**Hand-over after the visit: hollow rotary table for indexing**

The customer sells motion units from a catalogue to small machine builders and automation shops. They want a hollow rotary table, sold without a motor, and expect 400 a year. It is a middle-priced product: buyers compare prices, but they expect it to run true.

**Work**
- It carries 200 kg on a level face and a tilting moment of up to 50 N m.
- It gives 25 N m at the face and turns endlessly both ways.
- Reduction is 40:1, so a 3,000 rpm motor gives 75 rpm.
- Lost motion at the face: 5 arcmin at most, anywhere in the turn.
- Face run-out: 0.02 mm at most.

**Motor**
Buyers fit their own 60 mm servo, typically 400 W and 1.27 N m, with the drive limited to that torque. It has a plain 14 mm shaft 30 long, a 50 mm pilot up to 3 high and four screws on a 70 circle, M5 in our side. They must be able to fit it with hex keys alone.

**Fit**
- Fixtures centre in a 30 H7 bore, which also passes hoses straight through. They use six M5 on a 75 circle and one 5 mm dowel.
- The machine plate has four M5 on an 80 square, screwed from above, and two 5 mm dowels 60 apart. It may be cut out beside the axis.
- Seen from above, unit and motor stay within 150 by 110.
- The face stands no more than 60 above the plate. Below the plate the unit may take 130, and the motor may reach further.
- Mass without motor: under 4.5 kg.
- Buyers add their own home sensor and need somewhere to fix it.

**Surroundings**
Indoors, with workshop dust. No grease may reach the product being handled.

**Maker**
They have sawing, CNC turning and milling, grinding, broaching, gear hobbing, sheet metal and welding, but no gear-flank grinder. Founders, forgers, moulders, heat treaters, platers and bearing dealers are within reach.

**Design reasoning**

The load comes first. 200 kg is 1,960 N, and 50 N m of tilt is that load about 25 mm off centre. The torque is modest: at 40:1 and an assumed 90 per cent, 25 N m asks 25 / (40 × 0.9) = 0.69 N m of the motor. But a buyer's 400 W servo gives 1.27 N m, which is 46 N m at the face, so I size the gears for 46.

**Keeping the middle open**

The 30 mm bore rules out a motor on the output axis, so one stage must step sideways. A worm would give 40:1 in one mesh, but its motor lies flat. A 400 W servo is roughly 100 long, and with half the worm before it the unit reaches some 130 from the axis on one side and 50 on the other: 180, where 150 is allowed. So the motor stands upright beside the bore and hangs through the plate's cut-out, parallel to the output.

The axes are 52.5 apart. The drive column is 62 square at most, so its side stays 52.5 − 31 = 21.5 from the output axis. A hose filling the bore needs 15.

**Sharing out 40:1**

The last wheel can be nearly as wide as the table. With 112 teeth against 14, at normal module 0.8, it gives 8:1 and measures 94.3 over its tips. A planetary stage in the column does the other 5:1, with an 18-tooth sun, three 27-tooth planets and a 72-tooth ring, module 0.6.

I look at 4:1 and 10:1 instead, which would ease the pinion. In the same ring, 10:1 needs a sun of 72 / 9 = 8 teeth, badly undercut. Two planetary stages avoid that but add about 20 of height, and the 116 below the plate becomes 136, over the 130.

The last mesh is helical. The 52.5 centres set the angle: cos β = 0.8 × 126 / 2 / 52.5 = 0.96, so 16.3 degrees. Over the wheel's 11 mm width the overlap is 11 × 0.28 / (π × 0.8) = 1.2, so the load passes smoothly from tooth to tooth. At 25 N m the teeth carry 25 / 0.0467 = 535 N, and at 46 N m some 985 N. With a load factor of 1.5, I estimate 1,410 MPa on the flanks and 470 at the roots, against 1,500 and 600. That is close, so wheel and pinion are case-hardened 16MnCr5, and it needs an endurance test.

The planetary teeth are easy by comparison: 1.27 N m / 5.4 mm / 3 is 78 N per planet. The ring can therefore stay as tempered 42CrMo4, broached in the body itself, with no quench to pull it out of round.

**A mesh that can be set**

Fixed centres will not do. An error of 0.03 in the distance changes the backlash by 2 × 0.03 × 0.38 = 0.023, more than the 0.015 I want. So both pinion bearings, a 6903 below the teeth and an HK0810 needle cup above, sit in one piece, the spacer. Its 32 mm nose slides in a slot of the base plate. An M4 screw in the plate's end pushes it toward the wheel, and four M5 from the top lock it. The range of 0.25 each way is worth 0.19 of backlash.

The nose reaches over the wheel's rim by about 2.6, so the slot lets the column enter 3 back and then slide into mesh.

The reducer's output shaft is keyed into the pinion's socket, and a slit collar clamps the joint. The key bears 6,350 / 7 / (9.5 × 2) = 48 MPa at the motor's limit. A 65 N spring between the two shafts takes up the bearings' end play before the collar locks them; otherwise the helix would turn that play into lost motion. The reducer's pilot has 0.1 of play, so the coupled shafts line up their own bearings.

**Carrying 200 kg in little height**

One crossed roller bearing, 50 × 80 × 13, carries the disc. Two angular contact bearings of 50 × 72 × 12 would add 11, and the face would stand 62.5 above the plate instead of 51.5. On the 64 mm roller circle the worst edge works as hard as under a central load of 1,960 + 4 × 50 / 0.064 = 5.1 kN. Catalogues put the static rating near 20 kN.

At that tilt the far edge lifts, so the outer ring needs holding down. A steel retainer with ten M3 screws does it. The payload itself presses the ring on a 3 mm shelf in the housing. The ten screws, at 1 N m each, add some 16.7 kN, or 70 N/mm, to the payload's 20. The shelf overhangs 4, and bends at 6 × 90 N/mm × 2 / 3² = 120 MPa, half the yield of 6061-T6. The wheel clamps the inner ring to the disc. Each clamping piece has 0.2 of air behind it, so no shims are needed.

**Making 400 a year**

Housing, base plate, spacer, reducer flange and motor adapter are machined from 6061-T6 and anodised. Castings would save metal, but every seat would still need machining, and 400 a year hardly repays dies. Seats that must agree are cut in one set-up.

The disc is 42CrMo4, with its face, bore, bearing seat and shoulder ground in one holding; that and a P5 bearing are how I reach the run-out. Recesses bring the wheel's section down from 14.5 to between 5.5 and 9.5, so that it quenches more evenly. It is shrunk on a 35 mm pilot, and its dowel stands in a radial slot so that the pilot alone centres it.

Lip seals close both ends of the table and each shaft of the column. At 3,000 rpm the input's 25 mm land runs at 3.9 m/s, so it is induction-hardened. The disc's 60 mm land does 0.24 m/s and is only ground.

**Building it, and what the buyer touches**

The main bearing, retainer and disc go into the housing from above; wheel, base plate and lower seal follow from below. The column is built, greased and run on the bench, then slid into mesh and set against a dial. To service it, the mesh screw is backed off, the four lobe screws come out and the column slides back and down. Two M6 plugs admit fresh grease.

The buyer pushes the motor shaft into the input hub and tightens two M4 clamp screws through 8 mm holes in the adapter. There is no wiring inside. Each long side of the housing has two M3 holes for a sensor bracket, and the disc has a flat with two more for its flag.

**Against the brief**

- Reduction and speed: met, 40:1 and 75 rpm. Heat in continuous running is to be tested.
- 25 N m: met by calculation, endlessly both ways, at 0.69 N m from the motor and 1,410 × √(25 / 46) = 1,040 MPa on the flanks. Gear life at 46 N m is to be tested.
- 200 kg and 50 N m: met by calculation at the bearing. The shelf, and the wall that carries it, with 90 / 4 + 6 × 90 × 4 / 4² = 158 MPa where it is thinnest, stay under the yield of 240; fatigue at their sharp corner must be worked out before release. Stiffness is to be tested, because beside the pinion the bearing seat's wall is only 4 thick, as the 52.5 centres leave no more, and the machine plate's cut-out gives that side no support from below.
- Lost motion: to be tested. Where the mesh is set I expect 2.4 arcmin: 1.1 from the last mesh, 1.0 from the planetary stage, 0.3 from its needles. Elsewhere in the turn it is more, by up to 2.6 if wheel and pinion together run out by no more than 0.046, which their drawings must demand.
- Run-out of 0.02: to be tested; I aim at 0.01.
- Outline: met, 135 by 100. Heights: met, 51.5 above the plate and 116 below.
- Mass: met by estimate. My budget is 3.6 kg and the pieces add up to about 3.9, under 4.5.
- Motor, fixture, plate and sensor fixings: met, with four M5 on 70 round a 50 pilot; six M5 on 75, a 5 mm dowel and the 30 bore; four holes on an 80 square and dowels 60 apart; and M3 for the sensor. Hex keys suffice.
- Grease: seals at every exit, to be tested.
- Cost: not costed; quotes are needed before release.

Some weak spots stay open. Nothing in the table limits torque, and the last mesh would not bear the servo's threefold peak, so the drive's limit must be set. Without flank grinding the wheel keeps its quench distortion, perhaps 2 to 3 arcmin of index error; the customer must say whether that will do, or the wheel be flank-ground outside. The gears can be driven backwards and there is no brake, so holding is the motor's job, and the buyer's servo needs a brake if the table must hold unpowered. The clamp holes stay open to dust, with seals behind them, and need plugs, which aren't in the model yet.

design.py (build123d, millimetres) builds the pieces and their assembly, and ends with product, the parts list, where each made piece names the folder of its shop programs. Its other words: bodies: what moves as one, the first standing still; joins: how the copies of a body hold; joints: a tree, each at 0 in the pose drawn; couples: gears, screws, belts and cables; order: each copy with the way it comes from, and how far; show: about six seconds of the product at work; stands: false if it is held, hung or bolted down; mounted: what a wall, door or bench holds; planet: wheels on a carrier; carries: the load of its use; yearly: how many are made in a year; spec: the ratings, loads, sizes and flows of such a product; tools: tool points with their payload. Part 1 of 2:

FILE: design.py
"""Hollow rotary table, size 100, with a 5:1 planetary reducer and an 8:1 helical stage. Sold without its motor."""
from functools import cache
from math import acos, cos, degrees, dist, pi, radians, sin, sqrt, tan

from build123d import *


# ---- Shop standards
LEAD, EDGE = 0.5, 0.3  # lead-in chamfer, broken edge
SLIP, CLOSE = 0.04, 0.02  # clearance of a spigot and of a close fit, off the shaft
PRESS = 0.02  # interference of a press fit
DOWEL_PLAY = 0.03  # of a dowel in the base plate and the ring body, which come off it
TIGHT = 0.012  # interference of a bearing seat
NIP = 0.2  # gap behind a flange that clamps a bearing ring: more than the 0.12 by which a ring may be narrow
RAMP = 30  # degrees of the lead-in that opens a seal's lip
RELIEF_W, RELIEF = 1.1, 0.4  # undercut at a ground shoulder: width, diameter less
PITCH = {3: 0.5, 4: 0.7, 5: 0.8, 6: 1}  # ISO metric coarse
CLEAR = {3: 3.4, 4: 4.5, 5: 5.5}  # ISO 273 medium
HEAD = {3: (5.5, 2.5), 4: (7, 3), 5: (8.5, 4)}  # ISO 4762: head, key
COUNTERBORE = {3: 6, 4: 7.5, 5: 9}
SINK_D = 6.72  # ISO 10642 M3 head

# ---- Bought parts: bore, outside, width
CROSS_ROLLER = (50, 80, 13)  # RB5013, clearance C0, running accuracy P5
B6003, B6903, B6904 = (17, 35, 10), (17, 30, 7), (20, 37, 9)  # the 6903 is sealed; the others are open and run in the reducer's grease
TIP_NEEDLES, PLANET_NEEDLES = (8, 12, 10), (6, 10, 9)  # drawn cups HK0810 and HK0609
PINION_SEAL, INPUT_SEAL = (15, 23, 3), (25, 32, 4)  # INA G sealing rings
DISC_SEAL, TUBE_SEAL, CARRIER_SEAL = (60, 70, 5), (34, 45, 7), (16, 40, 7)  # DIN 3760 A
THRUST, SUPPORT_RING = (6, 12, 0.5), (17, 24, 1.5)  # DIN 988
O_RING, FACE_RING = (43, 1.5), (38, 1.5)  # bore, cord
SPRING_WIRE, SPRING_D, SPRING_FREE, SPRING_FITTED = 1.25, 6.3, 12, 9.7  # DIN 2098, 28.4 N/mm: 65 N as fitted
# DIN 471 and DIN 472 by their seat: groove diameter, groove width, ring thickness, ring height, lug height
CIRCLIP = {17: (16.2, 1.1, 1, 2.3, 3.8), 20: (19, 1.3, 1.2, 2.6, 4), 35: (37, 1.6, 1.5, 3.4, 5.4), 37: (39, 1.6, 1.5, 3.6, 5.4)}
DOWEL, RING_DOWEL, PLANET_PIN, CLAMP_PIN = (4, 12), (3, 8), (6, 20), (2, 10)  # diameter, length
KEY_W, KEY_L, KEY_SEAT = 5, 12, 3  # DIN 6885 AB, with one round end: 9.5 bears, at 48 MPa under the motor's limit
CAP_SCREWS = {  # ISO 4762, class 10.9
    "Retainer": (3, 12), "Gear": (4, 12), "Collar": (4, 12), "Clamp": (4, 16), "Spacer": (5, 40), "Flange": (5, 16), "Tie": (3, 45)}
SUNK_SCREWS = {"Cover": (3, 8), "Rim": (3, 20)}  # ISO 10642
MESH_SCREW, GREASE_PLUG = (4, 16), (6, 6)  # ISO 4026

# ---- The stack, from the motor face up
OFFSET = 52.5  # between the input and output axes
ADAPTER_H = 32.5
BODY_H = 33.5
FLANGE_H = 17.5
SPACER_H = 32.5
BASE_H = 12
HOUSING_H = 26.5
DISC_RISE = 13
Z_BODY = ADAPTER_H
Z_FLANGE = Z_BODY + BODY_H
Z_SPACER = Z_FLANGE + FLANGE_H
Z_BASE = Z_SPACER + SPACER_H
Z_HOUSING = Z_BASE + BASE_H
Z_TOP = Z_HOUSING + HOUSING_H
Z_FACE = Z_TOP + DISC_RISE

# ---- Gears, 20 degree involute
# The flanks stay as hobbed and are not ground, and the ring is left as tempered and not nitrided
PRESSURE = 20
# The teeth are this much thinner. The last mesh is set to its 0.015 by the mesh screw, at the wheel's tightest place.
# Play at the disc: 1.1 arcmin from that mesh, 1.0 from the planetary stage and 0.3 from its needles
STAGE_BACKLASH, PINION_BACKLASH, WHEEL_BACKLASH = 0.015, 0.005, 0.01
STAGE_M = 0.6
SUN_Z = 18
PLANET_Z = 27
RING_Z = 72
PLANETS = 3
PLANET_W = 10
PLANET_BORE = PLANET_NEEDLES[1] - TIGHT
ORBIT_R = STAGE_M * (SUN_Z + PLANET_Z) / 2
STAGE_RATIO = 1 + RING_Z / SUN_Z
FINAL_M = 0.8
PINION_Z = 14
WHEEL_Z = 112
SHIFT = 0.4
WHEEL_W = 11
PINION_W = 11.5
HELIX = degrees(acos(FINAL_M * (PINION_Z + WHEEL_Z) / 2 / OFFSET))  # right-hand pinion, left-hand wheel
FINAL_RATIO = WHEEL_Z / PINION_Z

# ---- Motor adapter: the face of a 60 mm servo with a 14 x 30 shaft
FRAME, CORNER_D, SHOULDER_R = 62, 80, 9
MOTOR_SHAFT = 14
MOTOR_SHAFT_L = 30
PILOT_D = 50
MOTOR_PILOT_H = 4
MOTOR_PCD = 70
MOTOR_THREAD = 12
ACCESS_D = 8  # holes for the key that tightens the clamps
ACCESS_Z = 11
ADAPTER_ACCESS_X = 10
SPACER_ACCESS_X = 13
CLAMP_ROOM_D = 43
CLAMP_ROOM_H = 16.5
SEAL_LIP_D = 28
Z_INPUT_SEAL = 17.5
Z_INPUT_BEARING = 23
SPIGOT_D, ADAPTER_SPIGOT_H = 46, 5
GLAND_D, GLAND_W = 43.7, 2  # O-ring groove in each spigot: the cord is squeezed 23%
GLAND_LAND = 1.5  # from the spigot's end
TIE_PCD = 52
TIES = 4
TIE_SEAT = 27.5
TIE_THREAD = 8

# ---- Input hub, its clamp and the sun
Z_HUB = 5.5
HUB_L = 35
HUB_NOSE_D = 13
HUB_NOSE_L = 5
HUB_RAMP = 2.5  # less than the seal's land, on the diameter
HUB_SLEEVE_D = 17
HUB_SLIT = 1
CLAMP_D = 36
CLAMP_W = 10
CLAMP_GAP = 1.5
CLAMP_SCREW_X = 11.5
CLAMP_SEAT = 10
CLAMP_EXIT = 11
CLAMP_NOTCH_X = 9
CLAMP_CLEAR = 4.3
CLAMP_PIN_HOLE = 2.3  # in a sleeve, for the pin that keeps a slack clamp at its key hole and square to the slit
CLAMP_PIN_GAP = 0.4  # between that pin and the shaft
HUB_SLEEVE_L = ACCESS_Z + CLAMP_W / 2 - Z_HUB
HUB_BORE_L = MOTOR_SHAFT_L + 1 - Z_HUB
HUB_ANGLE = 90
SUN_SHANK_D = 8
SUN_PRESS = 0.03  # the largest interference, h6 in H6; this fit alone carries the motor's torque
SUN_SHANK_L = 9
SUN_NECK_D = 9.2
SUN_NECK_L = 1.2
SUN_W = 10.6
Z_SUN = Z_HUB + HUB_L

# ---- Ring body
BODY_D = 59
BODY_COLLAR_D = 61.5
BODY_COLLAR_H = 3.5
BODY_COLLAR_R = 1
RING_FROM = 8
RING_TO = 21
RING_DOWEL_ANGLE = 45
RING_DOWEL_DEPTH = 5.5

# ---- Carrier and its cover
Z_CARRIER = 41.5
CARRIER_D = 40
PLANET_PLAY = 0.2
CARRIER_PLATE = 5.8
CARRIER_SHOULDER_D = 20
CARRIER_SHOULDER_H = 1
POST_H = PLANET_W + 2 * THRUST[2] + PLANET_PLAY
PLANET_ROOM_D = 19
SUN_ROOM_D = 14
SUN_ROOM_H = POST_H + 1
COVER_T = 3
COVER_PIN_D = PLANET_PIN[0] + CLOSE
POST_PCD = 31
POST_THREAD = 6.5
SHAFT_D, SHAFT_L, CARRIER_L = 14, 12.5, 59  # the keyed end, and the whole length
CLIP_LAND = 1  # of the bearing seat, beyond the circlip; the seal's land above it is thinner, so the bearings pass it freely
Z_CARRIER_BEARING = Z_CARRIER + POST_H + CARRIER_PLATE + CARRIER_SHOULDER_H
Z_FLANGE_CLIP = Z_CARRIER_BEARING + B6003[2]
Z_UPPER_BEARING = Z_FLANGE_CLIP + SUPPORT_RING[2]

# ---- Reducer flange
NECK_D = 68
NECK_H = 7.5
FLANGE_PCD = 68
SCALLOP_D = 10
FLANGE_PILOT_H, FLANGE_SEAT, FLANGE_THREAD = 5.5, 13, 13  # the screw heads are sunk
FLANGE_PILOT_D = PILOT_D - 0.1  # it floats, so that the coupled shafts line up their own bearings
FLANGE_SPIGOT_H = Z_FLANGE - Z_CARRIER_BEARING

# ---- Spacer. Its nose carries the pinion's tip bearing, so the whole drive column shifts as one when the mesh is set
SPACER_W = 60
SPACER_PILOT_H = 6
COLLAR_ROOM_D = 42
COLLAR_ROOM_H = 17.5
PINION_ROOM_D = 18
NOSE_D = 32
WINDOW_X, CAP_X = 4.5, 8  # flats of the nose, beside the wheel and above it
TIP_SEAT_D = TIP_NEEDLES[1] - 0.03  # R6, as a drawn cup needs in aluminium
SPACER_SCREWS = [(x, y) for x in (-24, 4) for y in (-25, 25)]  # they go in from the top of the housing's lobe
SPACER_SEAT, SPACER_THREAD = 8.5, 11.5  # depth of their heads' seat and of their threads

# ---- Pinion shaft and its collar
COLLAR_SCREW_X, Z_COLLAR_SCREW = 13, 95.2
COLLAR_D = 35
COLLAR_W = 10
COLLAR_SLIT = 1.5
COLLAR_SEAT = 6.5
Z_PINION = 89.5
SOCKET_D = 19
SOCKET_DEPTH = 11.5  # and of its slot, which ends beyond the collar
SLOT_W = KEY_W + CLOSE
SLOT_R = 0.5
SPRING_ROOM_D = 8.2
PINION_NECK_D = 10
NECK_R = 1
Z_PINION_BEARING = 102
Z_PINION_SEAL = Z_PINION_BEARING + B6903[2] + EDGE
PINION_RAMP = 2  # less than the seal's land, on the diameter
HOB_RUN_OUT = 6.5  # keeps the hob off the seal's lead-in and land
JOURNAL_D = TIP_NEEDLES[0]

# ---- Housing. The main bearing goes in from above, and the payload presses it on a shoulder
HOUSING_D = 107
LOBE_END = 85
LOBE_CORNER = 5
BLEND_R = 3
MOUNT_PITCH = 80  # M5 mounting screws, which the scallops clear
TABLE_W, LOBE_W = 100, 75  # front to back
SENSOR_PITCH, SENSOR_DROP, SENSOR_THREAD = 19, 10.5, 5  # M3 holes for a home sensor's bracket
CAVITY_D = 95
RUNNING_GAP = 0.5  # round the wheel and the spacer's nose
OUTER_BEARING_D, INNER_BEARING_D = 72, 57  # the RB5013's abutments
SHOULDER_T = 3
RETAINER_D = 95
RETAINER_T = CROSS_ROLLER[2] / 2
RETAINER_LIP_D = 66  # under the disc's seal
RETAINER_PCD = 86
RETAINER_SCREWS = 10  # tightened crosswise to 1 N m
RETAINER_SEAT = 3.3
RETAINER_THREAD = 9.5
Z_RETAINER = Z_TOP - RETAINER_T
Z_MAIN_BEARING = Z_RETAINER - CROSS_ROLLER[2]
CAVITY_H = Z_MAIN_BEARING - SHOULDER_T - Z_HOUSING
NOSE_ROOM_W, NOSE_ROOM_BACK, NOSE_ROOM_R = 37, 20, 4.5
GREASE_X, GREASE_THREAD = -55, 7.5  # a plug in the lobe feeds the pinion, one in the end flat the main bearing's oil groove
RIM_PCD, RIM_ANGLES, RIM_THREAD = 101, (30, 60, 120, 240, 300, 330), 9.5
DOWELS = [(-63, -30), (-63, 30)]
DOWEL_DEPTH = 6.5

# ---- Base plate. A slot guides the spacer's nose toward the wheel, and the mesh screw pushes it there
BASE_CORNER, BASE_FLARE_X = 10, 38.5
BOSS_D = 70
BOSS_H = 8.5
TUBE_HOLE_D = 38
RIM_SEAT = 0.2  # of the countersunk heads, under the mounting face
MESH_RANGE = 0.25  # each way, which is 0.19 of backlash
ENTRY = 3  # the nose goes in this far back, where its cap passes the wheel
FACE_GLAND_H = 1.15
MOUNT_DOWEL_D, MOUNT_DOWELS, MOUNT_DOWEL_DEPTH = 5, [(0, -30), (0, 30)], 5

# ---- Output disc and its wheel
DISC_D, DISC_FLAT = 95, 46  # the flat is measured from the axis
DISC_GAP = 0.3  # running clearance over the housing
TUBE_GAP = 1  # over the mounting face
TUBE_RAMP = 2.5  # less than the seal's land, on the diameter
DISC_T = DISC_RISE - DISC_GAP
BORE_D = 30
LOAD_PCD = 75
LOAD_SCREWS = 6
LOAD_THREAD = 7.5
LOAD_DOWEL_D = 5
LOAD_DOWEL_DEPTH = 7
FLAG_PITCH, FLAG_THREAD = 10, 5  # for a home flag
WHEEL_PILOT_D = 35  # the wheel is warmed and shrinks on to it
WHEEL_RECESS_D = 78
WHEEL_RECESS_H = 5
WHEEL_WELL_D = 54  # for the heads of its screws
WHEEL_WELL_H = 9
WHEEL_BOSS_D = 70
WHEEL_PCD = 42
WHEEL_SCREWS = 6
WHEEL_THREAD = 8
WHEEL_DOWEL_ANGLE = 30
WHEEL_DOWEL_FLOAT = 0.3  # the dowel's slot is radial, so that the pilot alone centres the wheel, warm or cold
Z_WHEEL = Z_HOUSING + CAVITY_H - RUNNING_GAP - WHEEL_W
WHEEL_H = Z_MAIN_BEARING - Z_WHEEL
BASE_FLOOR = Z_WHEEL - RUNNING_GAP - Z_BASE
Z_TIP_BEARING = Z_WHEEL + PINION_W + RUNNING_GAP
Z_NOSE = Z_TIP_BEARING + TIP_NEEDLES[2]
HUB_END = Z_MAIN_BEARING + NIP - Z_FACE  # from the output face, as are the next two
DISC_SHOULDER = Z_RETAINER - Z_FACE
TUBE_END = Z_BASE + TUBE_GAP - Z_FACE

ABOVE = (Align.CENTER, Align.CENTER, Align.MIN)


def polar(r, angle):
    return r * cos(radians(angle)), r * sin(radians(angle))


def ring_of(pcd, count, first=0):
    return [polar(pcd / 2, first + 360 * k / count) for k in range(count)]


def grid(dx, dy):
    return [(i * dx / 2, j * dy / 2) for i, j in ((1, 1), (-1, 1), (-1, -1), (1, -1))]


MOTOR_HOLES = ring_of(MOTOR_PCD, 4, 45)
TIE_HOLES = ring_of(TIE_PCD, TIES)
RING_DOWEL_AT = polar(TIE_PCD / 2, RING_DOWEL_ANGLE)
FLANGE_HOLES = ring_of(FLANGE_PCD, 4, 45)
PIN_HOLES = ring_of(2 * ORBIT_R, PLANETS)
POST_HOLES = ring_of(POST_PCD, PLANETS, 180 / PLANETS)
RETAINER_HOLES = ring_of(RETAINER_PCD, RETAINER_SCREWS, 180 / RETAINER_SCREWS)
SPACER_HOLES = [(x - OFFSET, y) for x, y in SPACER_SCREWS]
RIM_HOLES = [polar(RIM_PCD / 2, a) for a in RIM_ANGLES]
MOUNT_HOLES = grid(MOUNT_PITCH, MOUNT_PITCH)
WHEEL_HOLES = ring_of(WHEEL_PCD, WHEEL_SCREWS)
WHEEL_DOWEL_AT = polar(WHEEL_PCD / 2, WHEEL_DOWEL_ANGLE)
LOAD_HOLES = ring_of(LOAD_PCD, LOAD_SCREWS, 180 / LOAD_SCREWS)
LOAD_DOWEL_AT = polar(LOAD_PCD / 2, 180)


def on(points, z):
    return Locations(*[(x, y, z) for x, y in points])


def core_depth(size, thread):
    """A blind thread's core hole runs three pitches further."""
    return thread + 3 * PITCH[size]


def tapped(size, thread):
    Hole(size / 2, thread)
    Hole((size - PITCH[size]) / 2, core_depth(size, thread))


def chamfered(corners):
    """The points (diameter, z) of a half section whose corners are (diameter, z) or (diameter, z, chamfer)."""
    points = []
    for k, (d, z, *size) in enumerate(corners):
        for other in (corners[k - 1], corners[(k + 1) % len(corners)]) if size else ():
            share = size[0] / dist((d / 2, z), (other[0] / 2, other[1]))
            points.append((d + (other[0] - d) * share, z + (other[1] - z) * share))
        if not size:
            points.append((d, z))
    return points


def half_section(corners):
    with BuildSketch(Plane.XZ) as section:
        with BuildLine():
            Polyline([(d / 2, z) for d, z in chamfered(corners)], close=True)
        make_face()
    return section.sketch


def groove(seat, z):
    """The corners of a circlip groove that starts at z."""
    d, width = CIRCLIP[round(seat)][:2]
    return [(seat, z), (d, z), (d, z + width), (seat, z + width)]


def gland(z):
    """The corners of the O-ring groove in a spigot, whose middle is at z."""
    low, high = z - GLAND_W / 2, z + GLAND_W / 2
    return [(SPIGOT_D - CLOSE, low), (GLAND_D, low), (GLAND_D, high), (SPIGOT_D - CLOSE, high)]


def undercut(d, z, way=1):
    """The corners of the relief in a seat whose shoulder is at z, from the shoulder on."""
    return [(d - RELIEF, z), (d - RELIEF, z + way * RELIEF_W), (d, z + way * RELIEF_W)]


def ramp(land, end, z, way=1):
    """The corners of a seal's lead-in, from the diameter land down to the diameter end at z."""
    return [(land, z - way * (land - end) / 2 / tan(radians(RAMP))), (end, z)]


def pitch_d(module, teeth, helix=0):
    return module * teeth / cos(radians(helix))


def tip_d(module, teeth, shift=0, helix=0):
    return pitch_d(module, teeth, helix) + 2 * module * (1 + shift)


def flank(module, teeth, backlash, shift=0, helix=0, internal=False):
    """One flank from root to tip, as (radius, degrees from the tooth's middle). Internal: the flank of a ring's gap."""
    r = pitch_d(module, teeth, helix) / 2
    pressure = acos(1 / sqrt(1 + (tan(radians(PRESSURE)) / cos(radians(helix))) ** 2))
    base = r * cos(pressure)
    below, above, play = (1, 1.25, -backlash) if internal else (1.25, 1, backlash)
    root, tip = r + module * (shift - below), r + module * (shift + above)
    half = (pi / 2 + 2 * shift * tan(radians(PRESSURE))) / teeth - play / (2 * r) + tan(pressure) - pressure
    first, last = (sqrt(max(v / base, 1) ** 2 - 1) for v in (root, tip))
    rolls = [sqrt(first**2 + (last**2 - first**2) * k / 4) for k in range(5)]
    points = [(base * sqrt(1 + t * t), degrees(half - t + acos(1 / sqrt(1 + t * t)))) for t in rolls]
    return [(root, points[0][1])] * (root < base) + points


def toothed(module, teeth, backlash, shift=0, helix=0, internal=False, first=0):
    """The outline of a gear, with a tooth at the angle first."""
    side = flank(module, teeth, backlash, shift, helix, internal)
    (root, foot), (tip, land), step = side[0], side[-1], 360 / teeth
    with BuildLine() as tooth:
        for hand in (-1, 1):
            points = [polar(r, hand * a) for r, a in side]
            ThreePointArc(*points[-5::2])
            if len(points) > 5:
                Line(*points[:2])
        ThreePointArc(polar(tip, -land), polar(tip, 0), polar(tip, land))
        ThreePointArc(polar(root, foot), polar(root, step / 2), polar(root, step - foot))
    return Face(Wire([edge.rotate(Axis.Z, first + k * step) for k in range(teeth) for edge in tooth.edges()]))


def helical(teeth, backlash, shift, helix, z, width, first=0):
    twist = degrees(2 * width * tan(radians(helix)) / pitch_d(FINAL_M, teeth, helix))
    outline = Pos(0, 0, z) * toothed(FINAL_M, teeth, backlash, shift, helix, first=first)
    return Solid.extrude_linear_with_rotation(outline, (0, 0, z), (0, 0, width), twist)


def square(width):
    """A square whose corners are turned off."""
    with BuildSketch() as plan:
        Rectangle(width, width)
        Circle(CORNER_D / 2, mode=Mode.INTERSECT)
    return plan.sketch


def both_sides(half):
    return half + [(x, -y) for x, y in reversed(half)]


LOBE = [(LOBE_CORNER - LOBE_END, LOBE_W / 2), (-LOBE_END, LOBE_W / 2 - LOBE_CORNER)]


def housing_plan(scallops=True):
    with BuildSketch() as plan:
        Circle(HOUSING_D / 2)
        Rectangle(TABLE_W, TABLE_W, mode=Mode.INTERSECT)
        Polygon(*both_sides([(0, LOBE_W / 2)] + LOBE), align=None)
        if scallops:
            with Locations(MOUNT_HOLES):
                Circle(SCALLOP_D / 2, mode=Mode.SUBTRACT)
            fillet(plan.vertices(), BLEND_R)
    return plan.sketch


def base_plan(blends=True):
    edge = TABLE_W / 2
    flare = [(-BASE_FLARE_X, edge), (-BASE_FLARE_X - edge + LOBE_W / 2, LOBE_W / 2)]
    with BuildSketch() as plan:
        Polygon(*both_sides([(edge, edge - BASE_CORNER), (edge - BASE_CORNER, edge)] + flare + LOBE), align=None)
        if blends:
            fillet(plan.vertices(), BLEND_R)
    return plan.sketch


def nose_room_plan():
    length = NOSE_ROOM_BACK + CAP_X + RUNNING_GAP
    with BuildSketch() as plan:
        with Locations((length / 2 - NOSE_ROOM_BACK - OFFSET, 0)):
            RectangleRounded(length, NOSE_ROOM_W, NOSE_ROOM_R)
    return plan.sketch


GUIDE_X = -OFFSET - ENTRY / 2


def guide_plan():
    with BuildSketch() as plan:
        with Locations((GUIDE_X, 0)):
            SlotCenterToCenter(ENTRY + 2 * MESH_RANGE, NOSE_D)
    return plan.sketch


def dowel_slot_plan():
    with BuildSketch() as plan:
        with Locations(WHEEL_DOWEL_AT):
            SlotCenterToCenter(WHEEL_DOWEL_FLOAT, DOWEL[0] + SLIP, rotation=WHEEL_DOWEL_ANGLE)
    return plan.sketch


def clamp_plan():
    with BuildSketch() as plan:
        Circle(CLAMP_D / 2)
        Circle(HUB_SLEEVE_D / 2, mode=Mode.SUBTRACT)
        split(bisect_by=Plane.XZ.offset(-CLAMP_GAP / 2), keep=Keep.BOTTOM)
    return plan.sketch


def head_seat(d, screw_x, y):
    """The seat of a clamp screw's head, open to the outside of a collar of diameter d."""
    with BuildSketch(Plane.XZ.offset(-y)) as seat:
        with Locations((-d / 2, 0)):
            SlotCenterToCenter(d - 2 * screw_x, COUNTERBORE[4])
    return seat.sketch


def annulus(bore, outside):
    with BuildSketch() as plan:
        Circle(outside / 2)
        Circle(bore / 2, mode=Mode.SUBTRACT)
    return plan.sketch


def access_holes(width, x, z):
    """The mouths of the two key holes in a square block: in front at x, behind at -x."""
    return [Plane((side * x, -side * width / 2, z), z_dir=(0, -side, 0)) for side in (1, -1)]


# ---- The table

DISC_SEAT, DISC_PILOT, PILOT_FROM = CROSS_ROLLER[0] + TIGHT, WHEEL_PILOT_D + PRESS, Z_WHEEL + WHEEL_WELL_H - Z_FACE
TUBE_LAND = [*ramp(TUBE_SEAL[0], TUBE_SEAL[0] - TUBE_RAMP, TUBE_END, -1)[::-1], (TUBE_SEAL[0], PILOT_FROM), (DISC_PILOT, PILOT_FROM + 2 * LEAD)]
DISC_LAND = [*ramp(DISC_SEAL[0], INNER_BEARING_D, DISC_SHOULDER, -1)[::-1], (DISC_SEAL[0], -DISC_T)]
DISC_SECTION = [
    (BORE_D, TUBE_END, EDGE), *TUBE_LAND, *undercut(DISC_PILOT, HUB_END, -1)[::-1], (DISC_SEAT, HUB_END, EDGE),
    *undercut(DISC_SEAT, DISC_SHOULDER, -1)[::-1], *DISC_LAND, (DISC_D, -DISC_T, EDGE), (DISC_D, 0, EDGE), (BORE_D, 0, LEAD)]
FLAG_MOUTHS = [Plane((DISC_FLAT, y, -DISC_T / 2), z_dir=(1, 0, 0)) for y in (-FLAG_PITCH / 2, FLAG_PITCH / 2)]


def make_output_disc():
    with BuildPart() as disc:
        revolve(half_section(DISC_SECTION), Axis.Z)
        split(bisect_by=Plane.YZ.offset(DISC_FLAT), keep=Keep.BOTTOM)
        with on(LOAD_HOLES, 0):
            tapped(5, LOAD_THREAD)
        with on([LOAD_DOWEL_AT], 0):
            Hole(LOAD_DOWEL_D / 2, LOAD_DOWEL_DEPTH)
        with on(WHEEL_HOLES, HUB_END):
            tapped(4, WHEEL_THREAD)
        with on([WHEEL_DOWEL_AT], HUB_END):
            Hole((DOWEL[0] - PRESS) / 2, DOWEL_DEPTH)
        with Locations(*FLAG_MOUTHS):
            tapped(3, FLAG_THREAD)
    return disc.part


WHEEL_TIP_D = tip_d(FINAL_M, WHEEL_Z, -SHIFT, HELIX)
WHEEL_SECTION = [
    (WHEEL_PILOT_D, WHEEL_WELL_H, EDGE), (WHEEL_WELL_D, WHEEL_WELL_H, 1), (WHEEL_WELL_D, WHEEL_RECESS_H, LEAD), (WHEEL_RECESS_D, WHEEL_RECESS_H, 1),
    (WHEEL_RECESS_D, 0, LEAD), (WHEEL_TIP_D, 0), (WHEEL_TIP_D, WHEEL_W), (WHEEL_BOSS_D, WHEEL_W, LEAD), (WHEEL_BOSS_D, WHEEL_H - RUNNING_GAP, LEAD),
    (INNER_BEARING_D, WHEEL_H - RUNNING_GAP), (INNER_BEARING_D, WHEEL_H), (WHEEL_PILOT_D, WHEEL_H, LEAD)]


def make_output_gear():
    rim_d = (WHEEL_RECESS_D + WHEEL_TIP_D) / 2
    with BuildPart() as gear:
        add(helical(WHEEL_Z, WHEEL_BACKLASH, -SHIFT, -HELIX, 0, WHEEL_W))
        Hole(rim_d / 2)
        revolve(half_section([(min(d, rim_d), *rest) for d, *rest in WHEEL_SECTION]), Axis.Z)
        with on(WHEEL_HOLES, 0):
            Hole(CLEAR[4] / 2)
        extrude(dowel_slot_plan(), WHEEL_H, dir=(0, 0, 1), mode=Mode.SUBTRACT)
    return gear.part


RETAINER_SECTION = [
    (OUTER_BEARING_D, 0), (RETAINER_D - SLIP, 0, LEAD), (RETAINER_D - SLIP, RETAINER_T, EDGE), (DISC_SEAL[1], RETAINER_T, LEAD),
    (DISC_SEAL[1], RETAINER_T - DISC_SEAL[2]), (RETAINER_LIP_D, RETAINER_T - DISC_SEAL[2]), (RETAINER_LIP_D, RUNNING_GAP), (OUTER_BEARING_D, RUNNING_GAP)]


def make_bearing_retainer():
    with BuildPart() as ring:
        revolve(half_section(RETAINER_SECTION), Axis.Z)
        with on(RETAINER_HOLES, RETAINER_T):
            CounterBoreHole(CLEAR[3] / 2, COUNTERBORE[3] / 2, RETAINER_SEAT)
    return ring.part


MAIN_SEAT, RECESS_FLOOR, NOSE_ROOM_H = Z_MAIN_BEARING - Z_HOUSING, Z_RETAINER - NIP - Z_HOUSING, Z_NOSE + RUNNING_GAP - Z_HOUSING
MAIN_BORE = [
    (0, 0), (CAVITY_D, 0), (CAVITY_D, CAVITY_H), (OUTER_BEARING_D, CAVITY_H), (OUTER_BEARING_D, MAIN_SEAT), (CROSS_ROLLER[1], MAIN_SEAT),
    (CROSS_ROLLER[1], RECESS_FLOOR, LEAD), (RETAINER_D, RECESS_FLOOR), (RETAINER_D, HOUSING_H - EDGE), (RETAINER_D + 2 * EDGE, HOUSING_H), (0, HOUSING_H)]
SENSOR_MOUTHS = [Plane((x, y, HOUSING_H - SENSOR_DROP), z_dir=(0, y, 0)) for x, y in grid(SENSOR_PITCH, TABLE_W)]
GREASE_MOUTHS = [  # with the wall behind each
    (Plane((GREASE_X, 0, HOUSING_H)), HOUSING_H - NOSE_ROOM_H),
    (Plane((TABLE_W / 2, 0, MAIN_SEAT + CROSS_ROLLER[2] / 2), z_dir=(1, 0, 0)), (TABLE_W - CROSS_ROLLER[1]) / 2)]


def make_housing():
    with BuildPart() as housing:
        extrude(housing_plan(), HOUSING_H, dir=(0, 0, 1))
        revolve(half_section(MAIN_BORE), Axis.Z, mode=Mode.SUBTRACT)
        extrude(nose_room_plan(), NOSE_ROOM_H, dir=(0, 0, 1), mode=Mode.SUBTRACT)
        with on(RETAINER_HOLES, RECESS_FLOOR):
            tapped(3, RETAINER_THREAD)
        with on(RIM_HOLES, 0):
            tapped(3, RIM_THREAD)
        with on(SPACER_HOLES, HOUSING_H):
            CounterBoreHole(CLEAR[5] / 2, COUNTERBORE[5] / 2, SPACER_SEAT)
        with on(DOWELS, 0):
            Hole((DOWEL[0] - PRESS) / 2, DOWEL_DEPTH)
        with Locations(*SENSOR_MOUTHS):
            tapped(3, SENSOR_THREAD)
        for mouth, wall in GREASE_MOUTHS:
            with Locations(mouth):
                Hole(6 / 2, GREASE_THREAD)
                Hole((6 - PITCH[6]) / 2, wall + 1)
    return housing.part


BASE_BORE = [
    (0, 0), (TUBE_SEAL[1] + 2 * LEAD, 0), (TUBE_SEAL[1], LEAD), (TUBE_SEAL[1], TUBE_SEAL[2]), (TUBE_HOLE_D, TUBE_SEAL[2]), (TUBE_HOLE_D, BOSS_H),
    (BOSS_D, BOSS_H), (BOSS_D, BASE_FLOOR), (CAVITY_D, BASE_FLOOR), (CAVITY_D, BASE_H), (0, BASE_H)]
FACE_GLAND = (FACE_RING[0], FACE_RING[0] + 2 * GLAND_W)
MESH_MOUTH = Plane((-LOBE_END, 0, BASE_H / 2), z_dir=(-1, 0, 0))
MESH_WALL = LOBE_END - OFFSET - ENTRY - MESH_RANGE - NOSE_D / 2


def make_base_plate():
    with BuildPart() as base:
        extrude(base_plan(), BASE_H, dir=(0, 0, 1))
        extrude(guide_plan(), BASE_H, dir=(0, 0, 1), mode=Mode.SUBTRACT)
        chamfer(base.faces().sort_by(Axis.Z)[0].inner_wires()[0].edges(), LEAD)
        revolve(half_section(BASE_BORE), Axis.Z, mode=Mode.SUBTRACT)
        extrude(Pos(GUIDE_X, 0) * annulus(*FACE_GLAND), FACE_GLAND_H, mode=Mode.SUBTRACT)
        for points, d in ((MOUNT_HOLES + SPACER_HOLES, CLEAR[5]), (DOWELS, DOWEL[0] + DOWEL_PLAY)):
            with on(points, 0):
                Hole(d / 2)
        with Locations(*[Plane((x, y, 0), z_dir=(0, 0, -1)) for x, y in RIM_HOLES]):
            CounterSinkHole(CLEAR[3] / 2, SINK_D / 2 + RIM_SEAT, counter_sink_angle=90)
        with on(MOUNT_DOWELS, 0):
            Hole(MOUNT_DOWEL_D / 2, MOUNT_DOWEL_DEPTH)
        with Locations(MESH_MOUTH):
            Hole(MESH_SCREW[0] / 2, MESH_WALL + 1)
    return base.part


# ---- The pinion and its spacer

SEAT_6003, SEAT_6903, SEAT_6904 = (bore + TIGHT for bore, *_ in (B6003, B6903, B6904))
PINION_SEAT, PINION_TEETH, PINION_L, PINION_CLAMP = (z - Z_PINION for z in (Z_PINION_BEARING, Z_WHEEL, Z_NOSE, Z_COLLAR_SCREW))
PINION_NECK, PINION_JOURNAL = PINION_TEETH - HOB_RUN_OUT, PINION_TEETH + PINION_W
SPRING_FLOOR = Z_CARRIER + CARRIER_L + SPRING_FITTED - Z_PINION
PINION_TIP_D = tip_d(FINAL_M, PINION_Z, SHIFT, HELIX)
PINION_LAND = [
    (SEAT_6903, PINION_SEAT + B6903[2] - LEAD), (PINION_SEAL[0], PINION_SEAT + B6903[2] + LEAD), *ramp(PINION_SEAL[0], PINION_SEAL[0] - PINION_RAMP, PINION_NECK)]
PINION_SECTION = [
    (0, SPRING_FLOOR), (SPRING_ROOM_D, SPRING_FLOOR), (SPRING_ROOM_D, SOCKET_DEPTH), (SHAFT_D, SOCKET_DEPTH, EDGE), (SHAFT_D, 0, LEAD),
    (SOCKET_D, 0, EDGE), (SOCKET_D, PINION_SEAT), *undercut(SEAT_6903, PINION_SEAT), *PINION_LAND, (PINION_NECK_D, PINION_NECK),
    (PINION_NECK_D, PINION_JOURNAL), *undercut(JOURNAL_D, PINION_JOURNAL), (JOURNAL_D, PINION_L, LEAD), (0, PINION_L)]


def make_pinion_shaft():
    with BuildPart() as shaft:
        revolve(half_section(PINION_SECTION), Axis.Z)
        fillet(shaft.edges().filter_by(GeomType.CIRCLE).filter_by(lambda e: abs(e.radius - PINION_NECK_D / 2) < 1e-6).sort_by(Axis.Z)[0], NECK_R)
        add(helical(PINION_Z, PINION_BACKLASH, SHIFT, HELIX, PINION_TEETH, PINION_W, first=180 / PINION_Z))
        with BuildSketch(Plane.YZ):  # keyway and clamp slit in one, in line with the collar's slit
            RectangleRounded(SLOT_W, 2 * SOCKET_DEPTH, SLOT_R)
        extrude(amount=SOCKET_D, both=True, mode=Mode.SUBTRACT)
        with Locations(Plane((0, -SOCKET_D / 2, PINION_CLAMP), z_dir=(0, -1, 0))):
            Hole(CLAMP_PIN_HOLE / 2, SOCKET_D / 2)
    return shaft.part


COLLAR_SECTION = [(SOCKET_D, -COLLAR_W / 2, EDGE), (COLLAR_D, -COLLAR_W / 2, EDGE), (COLLAR_D, COLLAR_W / 2, EDGE), (SOCKET_D, COLLAR_W / 2, EDGE)]


def make_pinion_collar():
    with BuildPart() as collar:
        revolve(half_section(COLLAR_SECTION), Axis.Z)
        with Locations((-COLLAR_D / 2, 0)):
            Box(COLLAR_D, COLLAR_SLIT, COLLAR_W, mode=Mode.SUBTRACT)
        with Locations(Plane((-COLLAR_SCREW_X, -COLLAR_D / 2, 0), z_dir=(0, -1, 0))):
            Hole(4 / 2)
            Hole(CLEAR[4] / 2, COLLAR_D / 2)
        extrude(head_seat(COLLAR_D, COLLAR_SCREW_X, -COLLAR_SEAT), COLLAR_D, dir=(0, -1, 0), mode=Mode.SUBTRACT)
        with Locations(Plane((0, -COLLAR_D / 2, 0), z_dir=(0, -1, 0))):
            Hole(CLAMP_PIN[0] / 2, COLLAR_D / 2)
    return collar.part


SPACER_SHOULDER, SPACER_SEAL = Z_PINION_BEARING + B6903[2] - Z_SPACER, Z_PINION_SEAL + PINION_SEAL[2] - Z_SPACER
WINDOW_FROM, WINDOW_TO, NOSE_TOP = SPACER_H + BASE_FLOOR, Z_TIP_BEARING - Z_SPACER, Z_NOSE - Z_SPACER
SPACER_SECTION = [
    (PILOT_D, 0, LEAD), (CORNER_D, 0), (CORNER_D, SPACER_H), (NOSE_D - SLIP, SPACER_H), (NOSE_D - SLIP, NOSE_TOP, LEAD), (TIP_SEAT_D, NOSE_TOP, EDGE),
    (TIP_SEAT_D, WINDOW_TO), (PINION_ROOM_D, WINDOW_TO), (PINION_ROOM_D, SPACER_SEAL), (PINION_SEAL[1], SPACER_SEAL), (PINION_SEAL[1], SPACER_SHOULDER, EDGE),
    (B6903[1], SPACER_SHOULDER), (B6903[1], COLLAR_ROOM_H, LEAD), (COLLAR_ROOM_D, COLLAR_ROOM_H), (COLLAR_ROOM_D, SPACER_PILOT_H), (PILOT_D, SPACER_PILOT_H)]
SPACER_MOUTHS = access_holes(SPACER_W, -SPACER_ACCESS_X, ACCESS_Z)


def make_spacer():
    with BuildPart() as spacer:
        revolve(half_section(SPACER_SECTION), Axis.Z)
        Box(SPACER_W, SPACER_W, NOSE_TOP, align=ABOVE, mode=Mode.INTERSECT)
        for x, low, high in ((WINDOW_X, WINDOW_FROM, WINDOW_TO), (CAP_X, WINDOW_TO, NOSE_TOP)):
            with Locations((x + NOSE_D / 2, 0, low)):
                Box(NOSE_D, NOSE_D, high - low, align=ABOVE, mode=Mode.SUBTRACT)
        with on(FLANGE_HOLES, 0):
            tapped(5, FLANGE_THREAD)
        with on(SPACER_SCREWS, SPACER_H):
            tapped(5, SPACER_THREAD)
        with Locations(*SPACER_MOUTHS):
            Hole(ACCESS_D / 2, SPACER_W / 2)
    return spacer.part


# ---- The planetary reducer

FLANGE_TOP, FLANGE_GLAND = FLANGE_H + FLANGE_PILOT_H, GLAND_LAND + GLAND_W / 2 - FLANGE_SPIGOT_H
FLANGE_SECTION = [
    (B6003[1], -FLANGE_SPIGOT_H, LEAD), (SPIGOT_D - CLOSE, -FLANGE_SPIGOT_H, LEAD), *gland(FLANGE_GLAND), (SPIGOT_D - CLOSE, 0), (NECK_D, 0), (NECK_D, NECK_H),
    (CORNER_D, NECK_H), (CORNER_D, FLANGE_H), (FLANGE_PILOT_D, FLANGE_H), (FLANGE_PILOT_D, FLANGE_TOP, LEAD), (CARRIER_SEAL[1], FLANGE_TOP, LEAD),
    (CARRIER_SEAL[1], FLANGE_TOP - CARRIER_SEAL[2]), (B6003[1], FLANGE_TOP - CARRIER_SEAL[2], LEAD), *groove(B6003[1], Z_FLANGE_CLIP - Z_FLANGE)[::-1]]


def make_reducer_flange():
    with BuildPart() as flange:
        revolve(half_section(FLANGE_SECTION), Axis.Z)
        Box(FRAME, FRAME, 2 * FLANGE_TOP, mode=Mode.INTERSECT)
        with on(FLANGE_HOLES, 0):
            Hole(CLEAR[5] / 2)
            Hole(SCALLOP_D / 2, FLANGE_SEAT)
        with on(TIE_HOLES, 0):
            tapped(3, TIE_THREAD)
        with on([RING_DOWEL_AT], 0):
            Hole((RING_DOWEL[0] - PRESS) / 2, RING_DOWEL_DEPTH)
    return flange.part


RING_BORE = STAGE_M * (RING_Z - 2)
BODY_SECTION = [
    (SPIGOT_D, 0, LEAD), (BODY_COLLAR_D, 0), (BODY_COLLAR_D, BODY_COLLAR_H), (BODY_D, BODY_COLLAR_H), (BODY_D, BODY_H, EDGE), (SPIGOT_D, BODY_H, LEAD),
    (SPIGOT_D, RING_TO), (RING_BORE, RING_TO, EDGE), (RING_BORE, RING_FROM, EDGE), (SPIGOT_D, RING_FROM)]


def make_ring_body():
    with BuildPart() as body:
        revolve(half_section(BODY_SECTION), Axis.Z)
        fillet(body.edges().filter_by(GeomType.CIRCLE).group_by(SortBy.RADIUS)[-1].sort_by(Axis.Z)[-1], BODY_COLLAR_R)
        extrude(toothed(STAGE_M, RING_Z, STAGE_BACKLASH, internal=True), BODY_H, dir=(0, 0, 1), mode=Mode.SUBTRACT)
        with on(TIE_HOLES, 0):
            Hole(CLEAR[3] / 2)
        with on([RING_DOWEL_AT], BODY_H):
            Hole((RING_DOWEL[0] + DOWEL_PLAY) / 2, RING_DOWEL_DEPTH)
    return body.part


CARRIER_SEAT, CARRIER_CLIP, CARRIER_STEP = Z_CARRIER_BEARING - Z_CARRIER, Z_UPPER_BEARING + B6003[2] - Z_CARRIER, CARRIER_L - SHAFT_L
CARRIER_SEAT_END = CARRIER_CLIP + CIRCLIP[B6003[0]][1] + CLIP_LAND
CARRIER_LAND = [(SEAT_6003, CARRIER_SEAT_END), (CARRIER_SEAL[0], CARRIER_SEAT_END + EDGE), *ramp(CARRIER_SEAL[0], SHAFT_D - CLOSE, CARRIER_STEP)]
CARRIER_SECTION = [
    (0, 0), (CARRIER_D, 0, EDGE), (CARRIER_D, POST_H + CARRIER_PLATE, EDGE), (CARRIER_SHOULDER_D, POST_H + CARRIER_PLATE),
    (CARRIER_SHOULDER_D, CARRIER_SEAT), *undercut(SEAT_6003, CARRIER_SEAT), *groove(SEAT_6003, CARRIER_CLIP), *CARRIER_LAND,
    (SHAFT_D - CLOSE, CARRIER_L, LEAD), (0, CARRIER_L)]
KEYWAY_L = SHAFT_L + KEY_W  # it runs out at the shaft's end; the key fits it to P9, and socket and collar shut it in
KEY_PLANE = Plane((SHAFT_D / 2 - KEY_SEAT, 0, CARRIER_STEP), x_dir=(0, 0, 1), z_dir=(1, 0, 0))


def make_carrier():
    with BuildPart() as carrier:
        revolve(half_section(CARRIER_SECTION), Axis.Z)
        Hole(SUN_ROOM_D / 2, SUN_ROOM_H)
        with on(PIN_HOLES, 0):
            Hole(PLANET_ROOM_D / 2, POST_H)
            Hole((PLANET_PIN[0] - PRESS) / 2)
        with on(POST_HOLES, 0):
            tapped(3, POST_THREAD)
        with BuildSketch(KEY_PLANE):
            SlotOverall(KEYWAY_L, KEY_W - PRESS, align=(Align.MIN, Align.CENTER))
        extrude(amount=KEY_W, mode=Mode.SUBTRACT)
    return carrier.part


COVER_SECTION = [(SUN_ROOM_D, -COVER_T, EDGE), (CARRIER_D, -COVER_T, EDGE), (CARRIER_D, 0, EDGE), (SUN_ROOM_D, 0, EDGE)]


def make_carrier_cover():
    with BuildPart() as cover:
        revolve(half_section(COVER_SECTION), Axis.Z)
        with on(PIN_HOLES, 0):
            Hole(COVER_PIN_D / 2)
        with Locations(*[Plane((x, y, -COVER_T), z_dir=(0, 0, -1)) for x, y in POST_HOLES]):
            CounterSinkHole(CLEAR[3] / 2, SINK_D / 2, counter_sink_angle=90)
    return cover.part


def make_planet():
    with BuildPart() as planet:
        extrude(toothed(STAGE_M, PLANET_Z, STAGE_BACKLASH), PLANET_W, dir=(0, 0, 1))
        Hole(PLANET_BORE / 2)
        chamfer([e for e in planet.edges().filter_by(GeomType.CIRCLE) if e.is_closed], EDGE)
    return planet.part


SUN_SECTION = [
    (0, -SUN_SHANK_L), (SUN_SHANK_D + SUN_PRESS, -SUN_SHANK_L, LEAD), *undercut(SUN_SHANK_D + SUN_PRESS, 0, -1)[::-1],
    (SUN_NECK_D, 0), (SUN_NECK_D, SUN_NECK_L), (0, SUN_NECK_L)]


def make_sun():
    with BuildPart() as sun:
        revolve(half_section(SUN_SECTION), Axis.Z)
        extrude(Pos(0, 0, SUN_NECK_L) * toothed(STAGE_M, SUN_Z, STAGE_BACKLASH), SUN_W, dir=(0, 0, 1))
    return sun.part


HUB_SEAT, HUB_STEP, HUB_CLAMP = Z_INPUT_BEARING - Z_HUB, HUB_L - HUB_NOSE_L, ACCESS_Z - Z_HUB
HUB_LAND = ramp(INPUT_SEAL[0], INPUT_SEAL[0] - HUB_RAMP, HUB_SEAT)
HUB_SECTION = [
    (MOTOR_SHAFT, 0, EDGE), (HUB_SLEEVE_D, 0, EDGE), (HUB_SLEEVE_D, HUB_SLEEVE_L), (INPUT_SEAL[0], HUB_SLEEVE_L, LEAD), *HUB_LAND,
    *undercut(SEAT_6904, HUB_SEAT), *groove(SEAT_6904, HUB_SEAT + B6904[2]), (SEAT_6904, HUB_STEP, LEAD), (HUB_NOSE_D, HUB_STEP),
    (HUB_NOSE_D, HUB_L, EDGE), (SUN_SHANK_D, HUB_L, EDGE), (SUN_SHANK_D, HUB_BORE_L), (MOTOR_SHAFT, HUB_BORE_L)]


def make_input_hub():
    with BuildPart() as hub:
        revolve(half_section(HUB_SECTION), Axis.Z)
        Box(2 * HUB_SLEEVE_D, HUB_SLIT, HUB_SLEEVE_L - LEAD, align=ABOVE, mode=Mode.SUBTRACT)
        with Locations(Plane((0, 0, HUB_CLAMP), z_dir=(0, 1, 0))):
            Hole(CLAMP_PIN_HOLE / 2)
    return hub.part


def make_clamp_half():
    with BuildPart() as half:
        extrude(clamp_plan(), CLAMP_W / 2, both=True)
        extrude(head_seat(CLAMP_D, CLAMP_SCREW_X, CLAMP_SEAT), CLAMP_D, dir=(0, 1, 0), mode=Mode.SUBTRACT)
        with Locations((CLAMP_NOTCH_X + CLAMP_D / 2, CLAMP_EXIT + CLAMP_D / 2)):
            Box(CLAMP_D, CLAMP_D, CLAMP_W, mode=Mode.SUBTRACT)
        for x, d in ((-CLAMP_SCREW_X, CLAMP_CLEAR), (0, CLAMP_PIN[0]), (CLAMP_SCREW_X, 4)):
            with Locations(Plane((x, 0, 0), z_dir=(0, 1, 0))):
                Hole(d / 2)
    return half.part


ADAPTER_TOP = ADAPTER_H + ADAPTER_SPIGOT_H
ADAPTER_GLAND = ADAPTER_TOP - GLAND_LAND - GLAND_W / 2
ADAPTER_SECTION = [
    (PILOT_D, 0, LEAD), (CORNER_D, 0), (CORNER_D, ADAPTER_H), (SPIGOT_D - CLOSE, ADAPTER_H), *gland(ADAPTER_GLAND), (SPIGOT_D - CLOSE, ADAPTER_TOP, LEAD),
    (B6904[1], ADAPTER_TOP, LEAD), *groove(B6904[1], Z_INPUT_BEARING + B6904[2])[::-1], (B6904[1], Z_INPUT_BEARING),
    (INPUT_SEAL[1], Z_INPUT_BEARING, EDGE), (INPUT_SEAL[1], Z_INPUT_SEAL), (SEAL_LIP_D, Z_INPUT_SEAL), (SEAL_LIP_D, CLAMP_ROOM_H),
    (CLAMP_ROOM_D, CLAMP_ROOM_H), (CLAMP_ROOM_D, MOTOR_PILOT_H), (PILOT_D, MOTOR_PILOT_H)]
ADAPTER_MOUTHS = access_holes(FRAME, ADAPTER_ACCESS_X, ACCESS_Z)

def make_motor_adapter():
    with BuildPart() as adapter:
        revolve(half_section(ADAPTER_SECTION), Axis.Z)
        fillet(adapter.edges().filter_by(GeomType.CIRCLE).group_by(SortBy.RADIUS)[-1].sort_by(Axis.Z)[-1], SHOULDER_R)
        Box(FRAME, FRAME, 2 * ADAPTER_H, align=ABOVE, mode=Mode.INTERSECT)
        with on(MOTOR_HOLES, 0):
            tapped(5, MOTOR_THREAD)
        with on(TIE_HOLES, 0):
            Hole(CLEAR[3] / 2)
            Hole(COUNTERBORE[3] / 2, TIE_SEAT)
        with Locations(*ADAPTER_MOUTHS):
            Hole(ACCESS_D / 2, FRAME / 2)
    return adapter.part


# ---- Bought parts
# Balls, rollers and needles are drawn as plain bands, the lip seals without their steel, and the spring pins without their slit

def revolved(corners):
    with BuildPart() as part:
        revolve(half_section(corners), Axis.Z)
    return part.part


@cache
def make_inner_ring(bore, outside, width):
    rim = bore + 0.32 * (outside - bore)
    return revolved([(bore, 0, EDGE), (rim, 0), (rim, width), (bore, width, EDGE)])


@cache
def make_outer_ring(bore, outside, width):
    """With the balls and seals as one band, set back from the faces."""
    band, rim = bore + 0.32 * (outside - bore) + 0.1, outside - 0.32 * (outside - bore)
    return revolved([(band, EDGE), (rim, EDGE), (rim, 0), (outside, 0, EDGE), (outside, width, EDGE), (rim, width), (rim, width - EDGE), (band, width - EDGE)])


def make_roller_ring(outer):
    """A ring of the crossed roller bearing. The inner has the V raceway; the outer carries the band of rollers that runs in it."""
    bore, outside, width = CROSS_ROLLER
    pitch, vee = (bore + outside) / 2 - 1, 3
    if outer:
        side = [(pitch + 2, 0), (pitch + 2, width / 2 - vee - 1), (pitch - 2 * vee + 0.1, width / 2)]
        return revolved([(outside, 0, LEAD), *side, *[(d, width - z) for d, z in side[1::-1]], (outside, width, LEAD)])
    side = [(pitch - 2, 0), (pitch - 2, width / 2 - vee + 1), (pitch - 2 * vee, width / 2)]
    return revolved([(bore, 0, LEAD), *side, *[(d, width - z) for d, z in side[1::-1]], (bore, width, LEAD)])


def make_lip_seal(bore, outside, width):
    """Its back on z = 0, its open side toward the grease. As sold, the rim is 0.2 over its seat and the lip 0.6 under its shaft."""
    wall = (outside - bore) / 4
    return revolved([
        (bore + wall, 0), (outside + 0.2, 0), (outside + 0.2, width, EDGE), (outside - wall, width), (outside - wall, width / 4),
        (bore + 1.6 * wall, width / 4), (bore + 1.4 * wall, 0.85 * width), (bore + 0.5 * wall, 0.85 * width), (bore - 0.6, 0.65 * width),
        (bore + wall, width / 4)])


@cache
def make_circlip(seat):
    d, _, thick, high, lug = CIRCLIP[seat]
    way = 1 if d < seat else -1
    eye_r, taper = d / 2 + way * lug / 2, high / 5
    with BuildPart() as clip:
        with BuildSketch():
            with Locations((-way * taper, 0)):
                Circle(d / 2 + way * (high - taper))
            if way > 0:
                Circle(d / 2, mode=Mode.SUBTRACT)
            else:
                Circle(d / 2)
                with Locations((taper, 0)):
                    Circle(d / 2 - high + taper, mode=Mode.SUBTRACT)
            eye = degrees(0.8 * lug / eye_r)
            eyes = [polar(eye_r + way * 0.1, a) for a in (-eye, eye)]
            with Locations(eyes):
                Circle(lug / 2 - 0.2)
                Circle(lug / 5, mode=Mode.SUBTRACT)
            Polygon((0, 0), polar(d, -eye / 2), polar(d, eye / 2), align=None, mode=Mode.SUBTRACT)
        extrude(amount=thick)
    return clip.part


def make_needle_cup(bore, outside, width):
    """The needles leave 0.01 of clearance on their shaft."""
    return revolved([(bore + 0.01, 0, EDGE), (outside, 0, EDGE), (outside, width, EDGE), (bore + 0.01, width, EDGE)])


def make_spring():
    with BuildPart() as spring:
        extrude(annulus(SPRING_D - SPRING_WIRE, SPRING_D + SPRING_WIRE), SPRING_FITTED)
    return spring.part


def make_shim_ring(bore, outside, thick):
    return revolved([(bore + 0.1, 0), (outside - 0.1, 0), (outside - 0.1, thick), (bore + 0.1, thick)])


@cache
def make_o_ring(bore, cord):
    with BuildPart() as ring:
        Torus((bore + cord) / 2, cord / 2)
    return ring.part


def make_spring_pin(d, length):
    return revolved([(0.6 * d, 0), (d + PRESS, 0, d / 10), (d + PRESS, length, d / 10), (0.6 * d, length)])


@cache
def make_pin(d, length):
    return revolved([(0, 0), (d, 0, d / 10), (d, length, d / 10), (0, length)])


def make_key():
    with BuildPart() as key:
        with BuildSketch():
            SlotOverall(KEYWAY_L, KEY_W, align=(Align.MIN, Align.CENTER))
            split(bisect_by=Plane.YZ.offset(KEY_L), keep=Keep.BOTTOM)
        extrude(amount=KEY_W)
    return key.part


@cache
def make_cap_screw(size, length):
    head, key = HEAD[size]
    with BuildPart() as screw:
        revolve(half_section([(0, -length), (size, -length, size / 8), (size, 0), (head, 0), (head, size, size / 12), (0, size)]), Axis.Z)
        with BuildSketch(Plane.XY.offset(size)):
            RegularPolygon(key / 2, 6, major_radius=False, rotation=30)
        extrude(amount=-0.55 * size, mode=Mode.SUBTRACT)
    return screw.part


@cache
def make_sunk_screw(size, length, key=2):
    with BuildPart() as screw:
        revolve(half_section([(0, -length), (size, -length, EDGE), (size, (size - SINK_D) / 2), (SINK_D, 0), (0, 0)]), Axis.Z)
        with BuildSketch():
            RegularPolygon(key / 2, 6, major_radius=False)
        extrude(amount=-1.3, mode=Mode.SUBTRACT)
    return screw.part


@cache
def make_set_screw(size, length):
    with BuildPart() as screw:
        revolve(half_section([(0, -length), (size, -length, size / 8), (size, 0), (0, 0)]), Axis.Z)
        with BuildSketch():
            RegularPolygon(size / 4, 6, major_radius=False)
        extrude(amount=-size / 2, mode=Mode.SUBTRACT)
    return screw.part


def drive(z, x=0, y=0):
    """A place on the drive column."""
    return Pos(x - OFFSET, y, z)


if __name__ == "__main__":
    flip, half_turn = Rot(180, 0, 0), Rot(0, 0, 180)
    screw = {name: make_cap_screw(*sizes) for name, sizes in CAP_SCREWS.items()} | {name: make_sunk_screw(*sizes) for name, sizes in SUNK_SCREWS.items()}
    planet, cup, washer, half = make_planet(), make_needle_cup(*PLANET_NEEDLES), make_shim_ring(*THRUST), make_clamp_half()
    halves = [drive(ACCESS_Z) * Rot(0, 0, HUB_ANGLE + a) for a in (0, 180)]
    clamp_pin, pin_place = make_spring_pin(*CLAMP_PIN), Pos(0, SHAFT_D / 2 + CLAMP_PIN_GAP) * Rot(-90, 0, 0)
    z_planet = Z_CARRIER + THRUST[2] + PLANET_PLAY / 2
    z_6003 = (Z_CARRIER_BEARING, Z_UPPER_BEARING)
    assembly = Compound(children=[
        Pos(0, 0, Z_HOUSING) * make_housing(),  # Housing-1
        Pos(0, 0, Z_BASE) * make_base_plate(),  # Base plate-1
        Pos(0, 0, Z_FACE) * make_output_disc(),  # Output disc-1
        Pos(0, 0, Z_WHEEL) * make_output_gear(),  # Output gear-1
        Pos(0, 0, Z_RETAINER) * make_bearing_retainer(),  # Bearing retainer-1
        Pos(0, 0, Z_MAIN_BEARING) * make_roller_ring(outer=False),  # Main bearing inner ring-1
        Pos(0, 0, Z_MAIN_BEARING) * make_roller_ring(outer=True),  # Main bearing outer ring-1
        Pos(0, 0, Z_TOP) * flip * make_lip_seal(*DISC_SEAL),  # Disc seal-1
        Pos(0, 0, Z_BASE) * make_lip_seal(*TUBE_SEAL),  # Tube seal-1
        *[Pos(x, y, Z_TOP - RETAINER_SEAT) * screw["Retainer"] for x, y in RETAINER_HOLES],  # Retainer screw
        *[Pos(x, y, Z_WHEEL + WHEEL_WELL_H) * flip * screw["Gear"] for x, y in WHEEL_HOLES],  # Gear screw
        *[Pos(x, y, Z_BASE + RIM_SEAT) * flip * screw["Rim"] for x, y in RIM_HOLES],  # Rim screw
        *[Pos(0, 0, Z_HOUSING) * mouth.location * make_set_screw(*GREASE_PLUG) for mouth, _ in GREASE_MOUTHS],  # Grease plug
        *[Pos(x, y, Z_HOUSING - DOWEL[1] / 2) * make_pin(*DOWEL) for x, y in DOWELS],  # Dowel
        Pos(*WHEEL_DOWEL_AT, Z_MAIN_BEARING - DOWEL[1] / 2) * make_pin(*DOWEL),  # Dowel-3
        drive(Z_SPACER) * make_spacer(),  # Spacer-1
        *[Pos(x, y, Z_TOP - SPACER_SEAT) * screw["Spacer"] for x, y in SPACER_HOLES],  # Spacer screw
        drive(Z_BASE + BASE_H / 2, (SLIP - NOSE_D) / 2 - MESH_SCREW[1]) * Rot(0, -90, 0) * make_set_screw(*MESH_SCREW),  # Mesh screw-1
        Pos(GUIDE_X, 0, Z_BASE + FACE_GLAND_H / 2) * make_o_ring(*FACE_RING),  # Face O-ring-1
        drive(Z_PINION) * make_pinion_shaft(),  # Pinion shaft-1
        drive(Z_COLLAR_SCREW) * make_pinion_collar(),  # Pinion collar-1
        drive(Z_COLLAR_SCREW, -COLLAR_SCREW_X, -COLLAR_SEAT) * Rot(90, 0, 0) * screw["Collar"],  # Collar screw-1
        drive(Z_CARRIER + CARRIER_L) * make_spring(),  # Pinion spring-1
        drive(Z_TIP_BEARING) * make_needle_cup(*TIP_NEEDLES),  # Tip bearing-1
        drive(Z_PINION_BEARING) * make_inner_ring(*B6903),  # Pinion bearing inner ring-1
        drive(Z_PINION_BEARING) * make_outer_ring(*B6903),  # Pinion bearing outer ring-1
        drive(Z_PINION_SEAL) * make_lip_seal(*PINION_SEAL),  # Pinion seal-1
        *[drive(z) * make_inner_ring(*B6003) for z in z_6003],  # Shaft bearing inner ring
        *[drive(z) * make_outer_ring(*B6003) for z in z_6003],  # Shaft bearing outer ring
        drive(Z_FLANGE_CLIP) * make_shim_ring(*SUPPORT_RING),  # Support ring-1
        drive(Z_CARRIER + CARRIER_CLIP) * half_turn * make_circlip(B6003[0]),  # Shaft circlip-1
        drive(Z_FLANGE_CLIP) * make_circlip(B6003[1]),  # Bore circlip-1
        drive(Z_FLANGE) * make_reducer_flange(),  # Reducer flange-1
        *[drive(Z_FLANGE + FLANGE_SEAT, x, y) * flip * screw["Flange"] for x, y in FLANGE_HOLES],  # Flange screw
        drive(Z_FLANGE + FLANGE_TOP) * flip * make_lip_seal(*CARRIER_SEAL),  # Carrier seal-1
        drive(Z_CARRIER) * make_carrier(),  # Carrier-1
        drive(Z_CARRIER) * KEY_PLANE.location * make_key(),  # Key-1
        drive(Z_CARRIER) * make_carrier_cover(),  # Carrier cover-1
        *[drive(Z_CARRIER - COVER_T, x, y) * flip * screw["Cover"] for x, y in POST_HOLES],  # Cover screw
        *[drive(Z_CARRIER - COVER_T, x, y) * make_pin(*PLANET_PIN) for x, y in PIN_HOLES],  # Planet pin
        *[drive(z, x, y) * washer for z in (Z_CARRIER + POST_H - THRUST[2], Z_CARRIER) for x, y in PIN_HOLES],  # Thrust washer
        *[drive(z_planet + (PLANET_W - PLANET_NEEDLES[2]) / 2, x, y) * cup for x, y in PIN_HOLES],  # Planet bearing
        *[drive(z_planet, x, y) * planet for x, y in PIN_HOLES],  # Planet
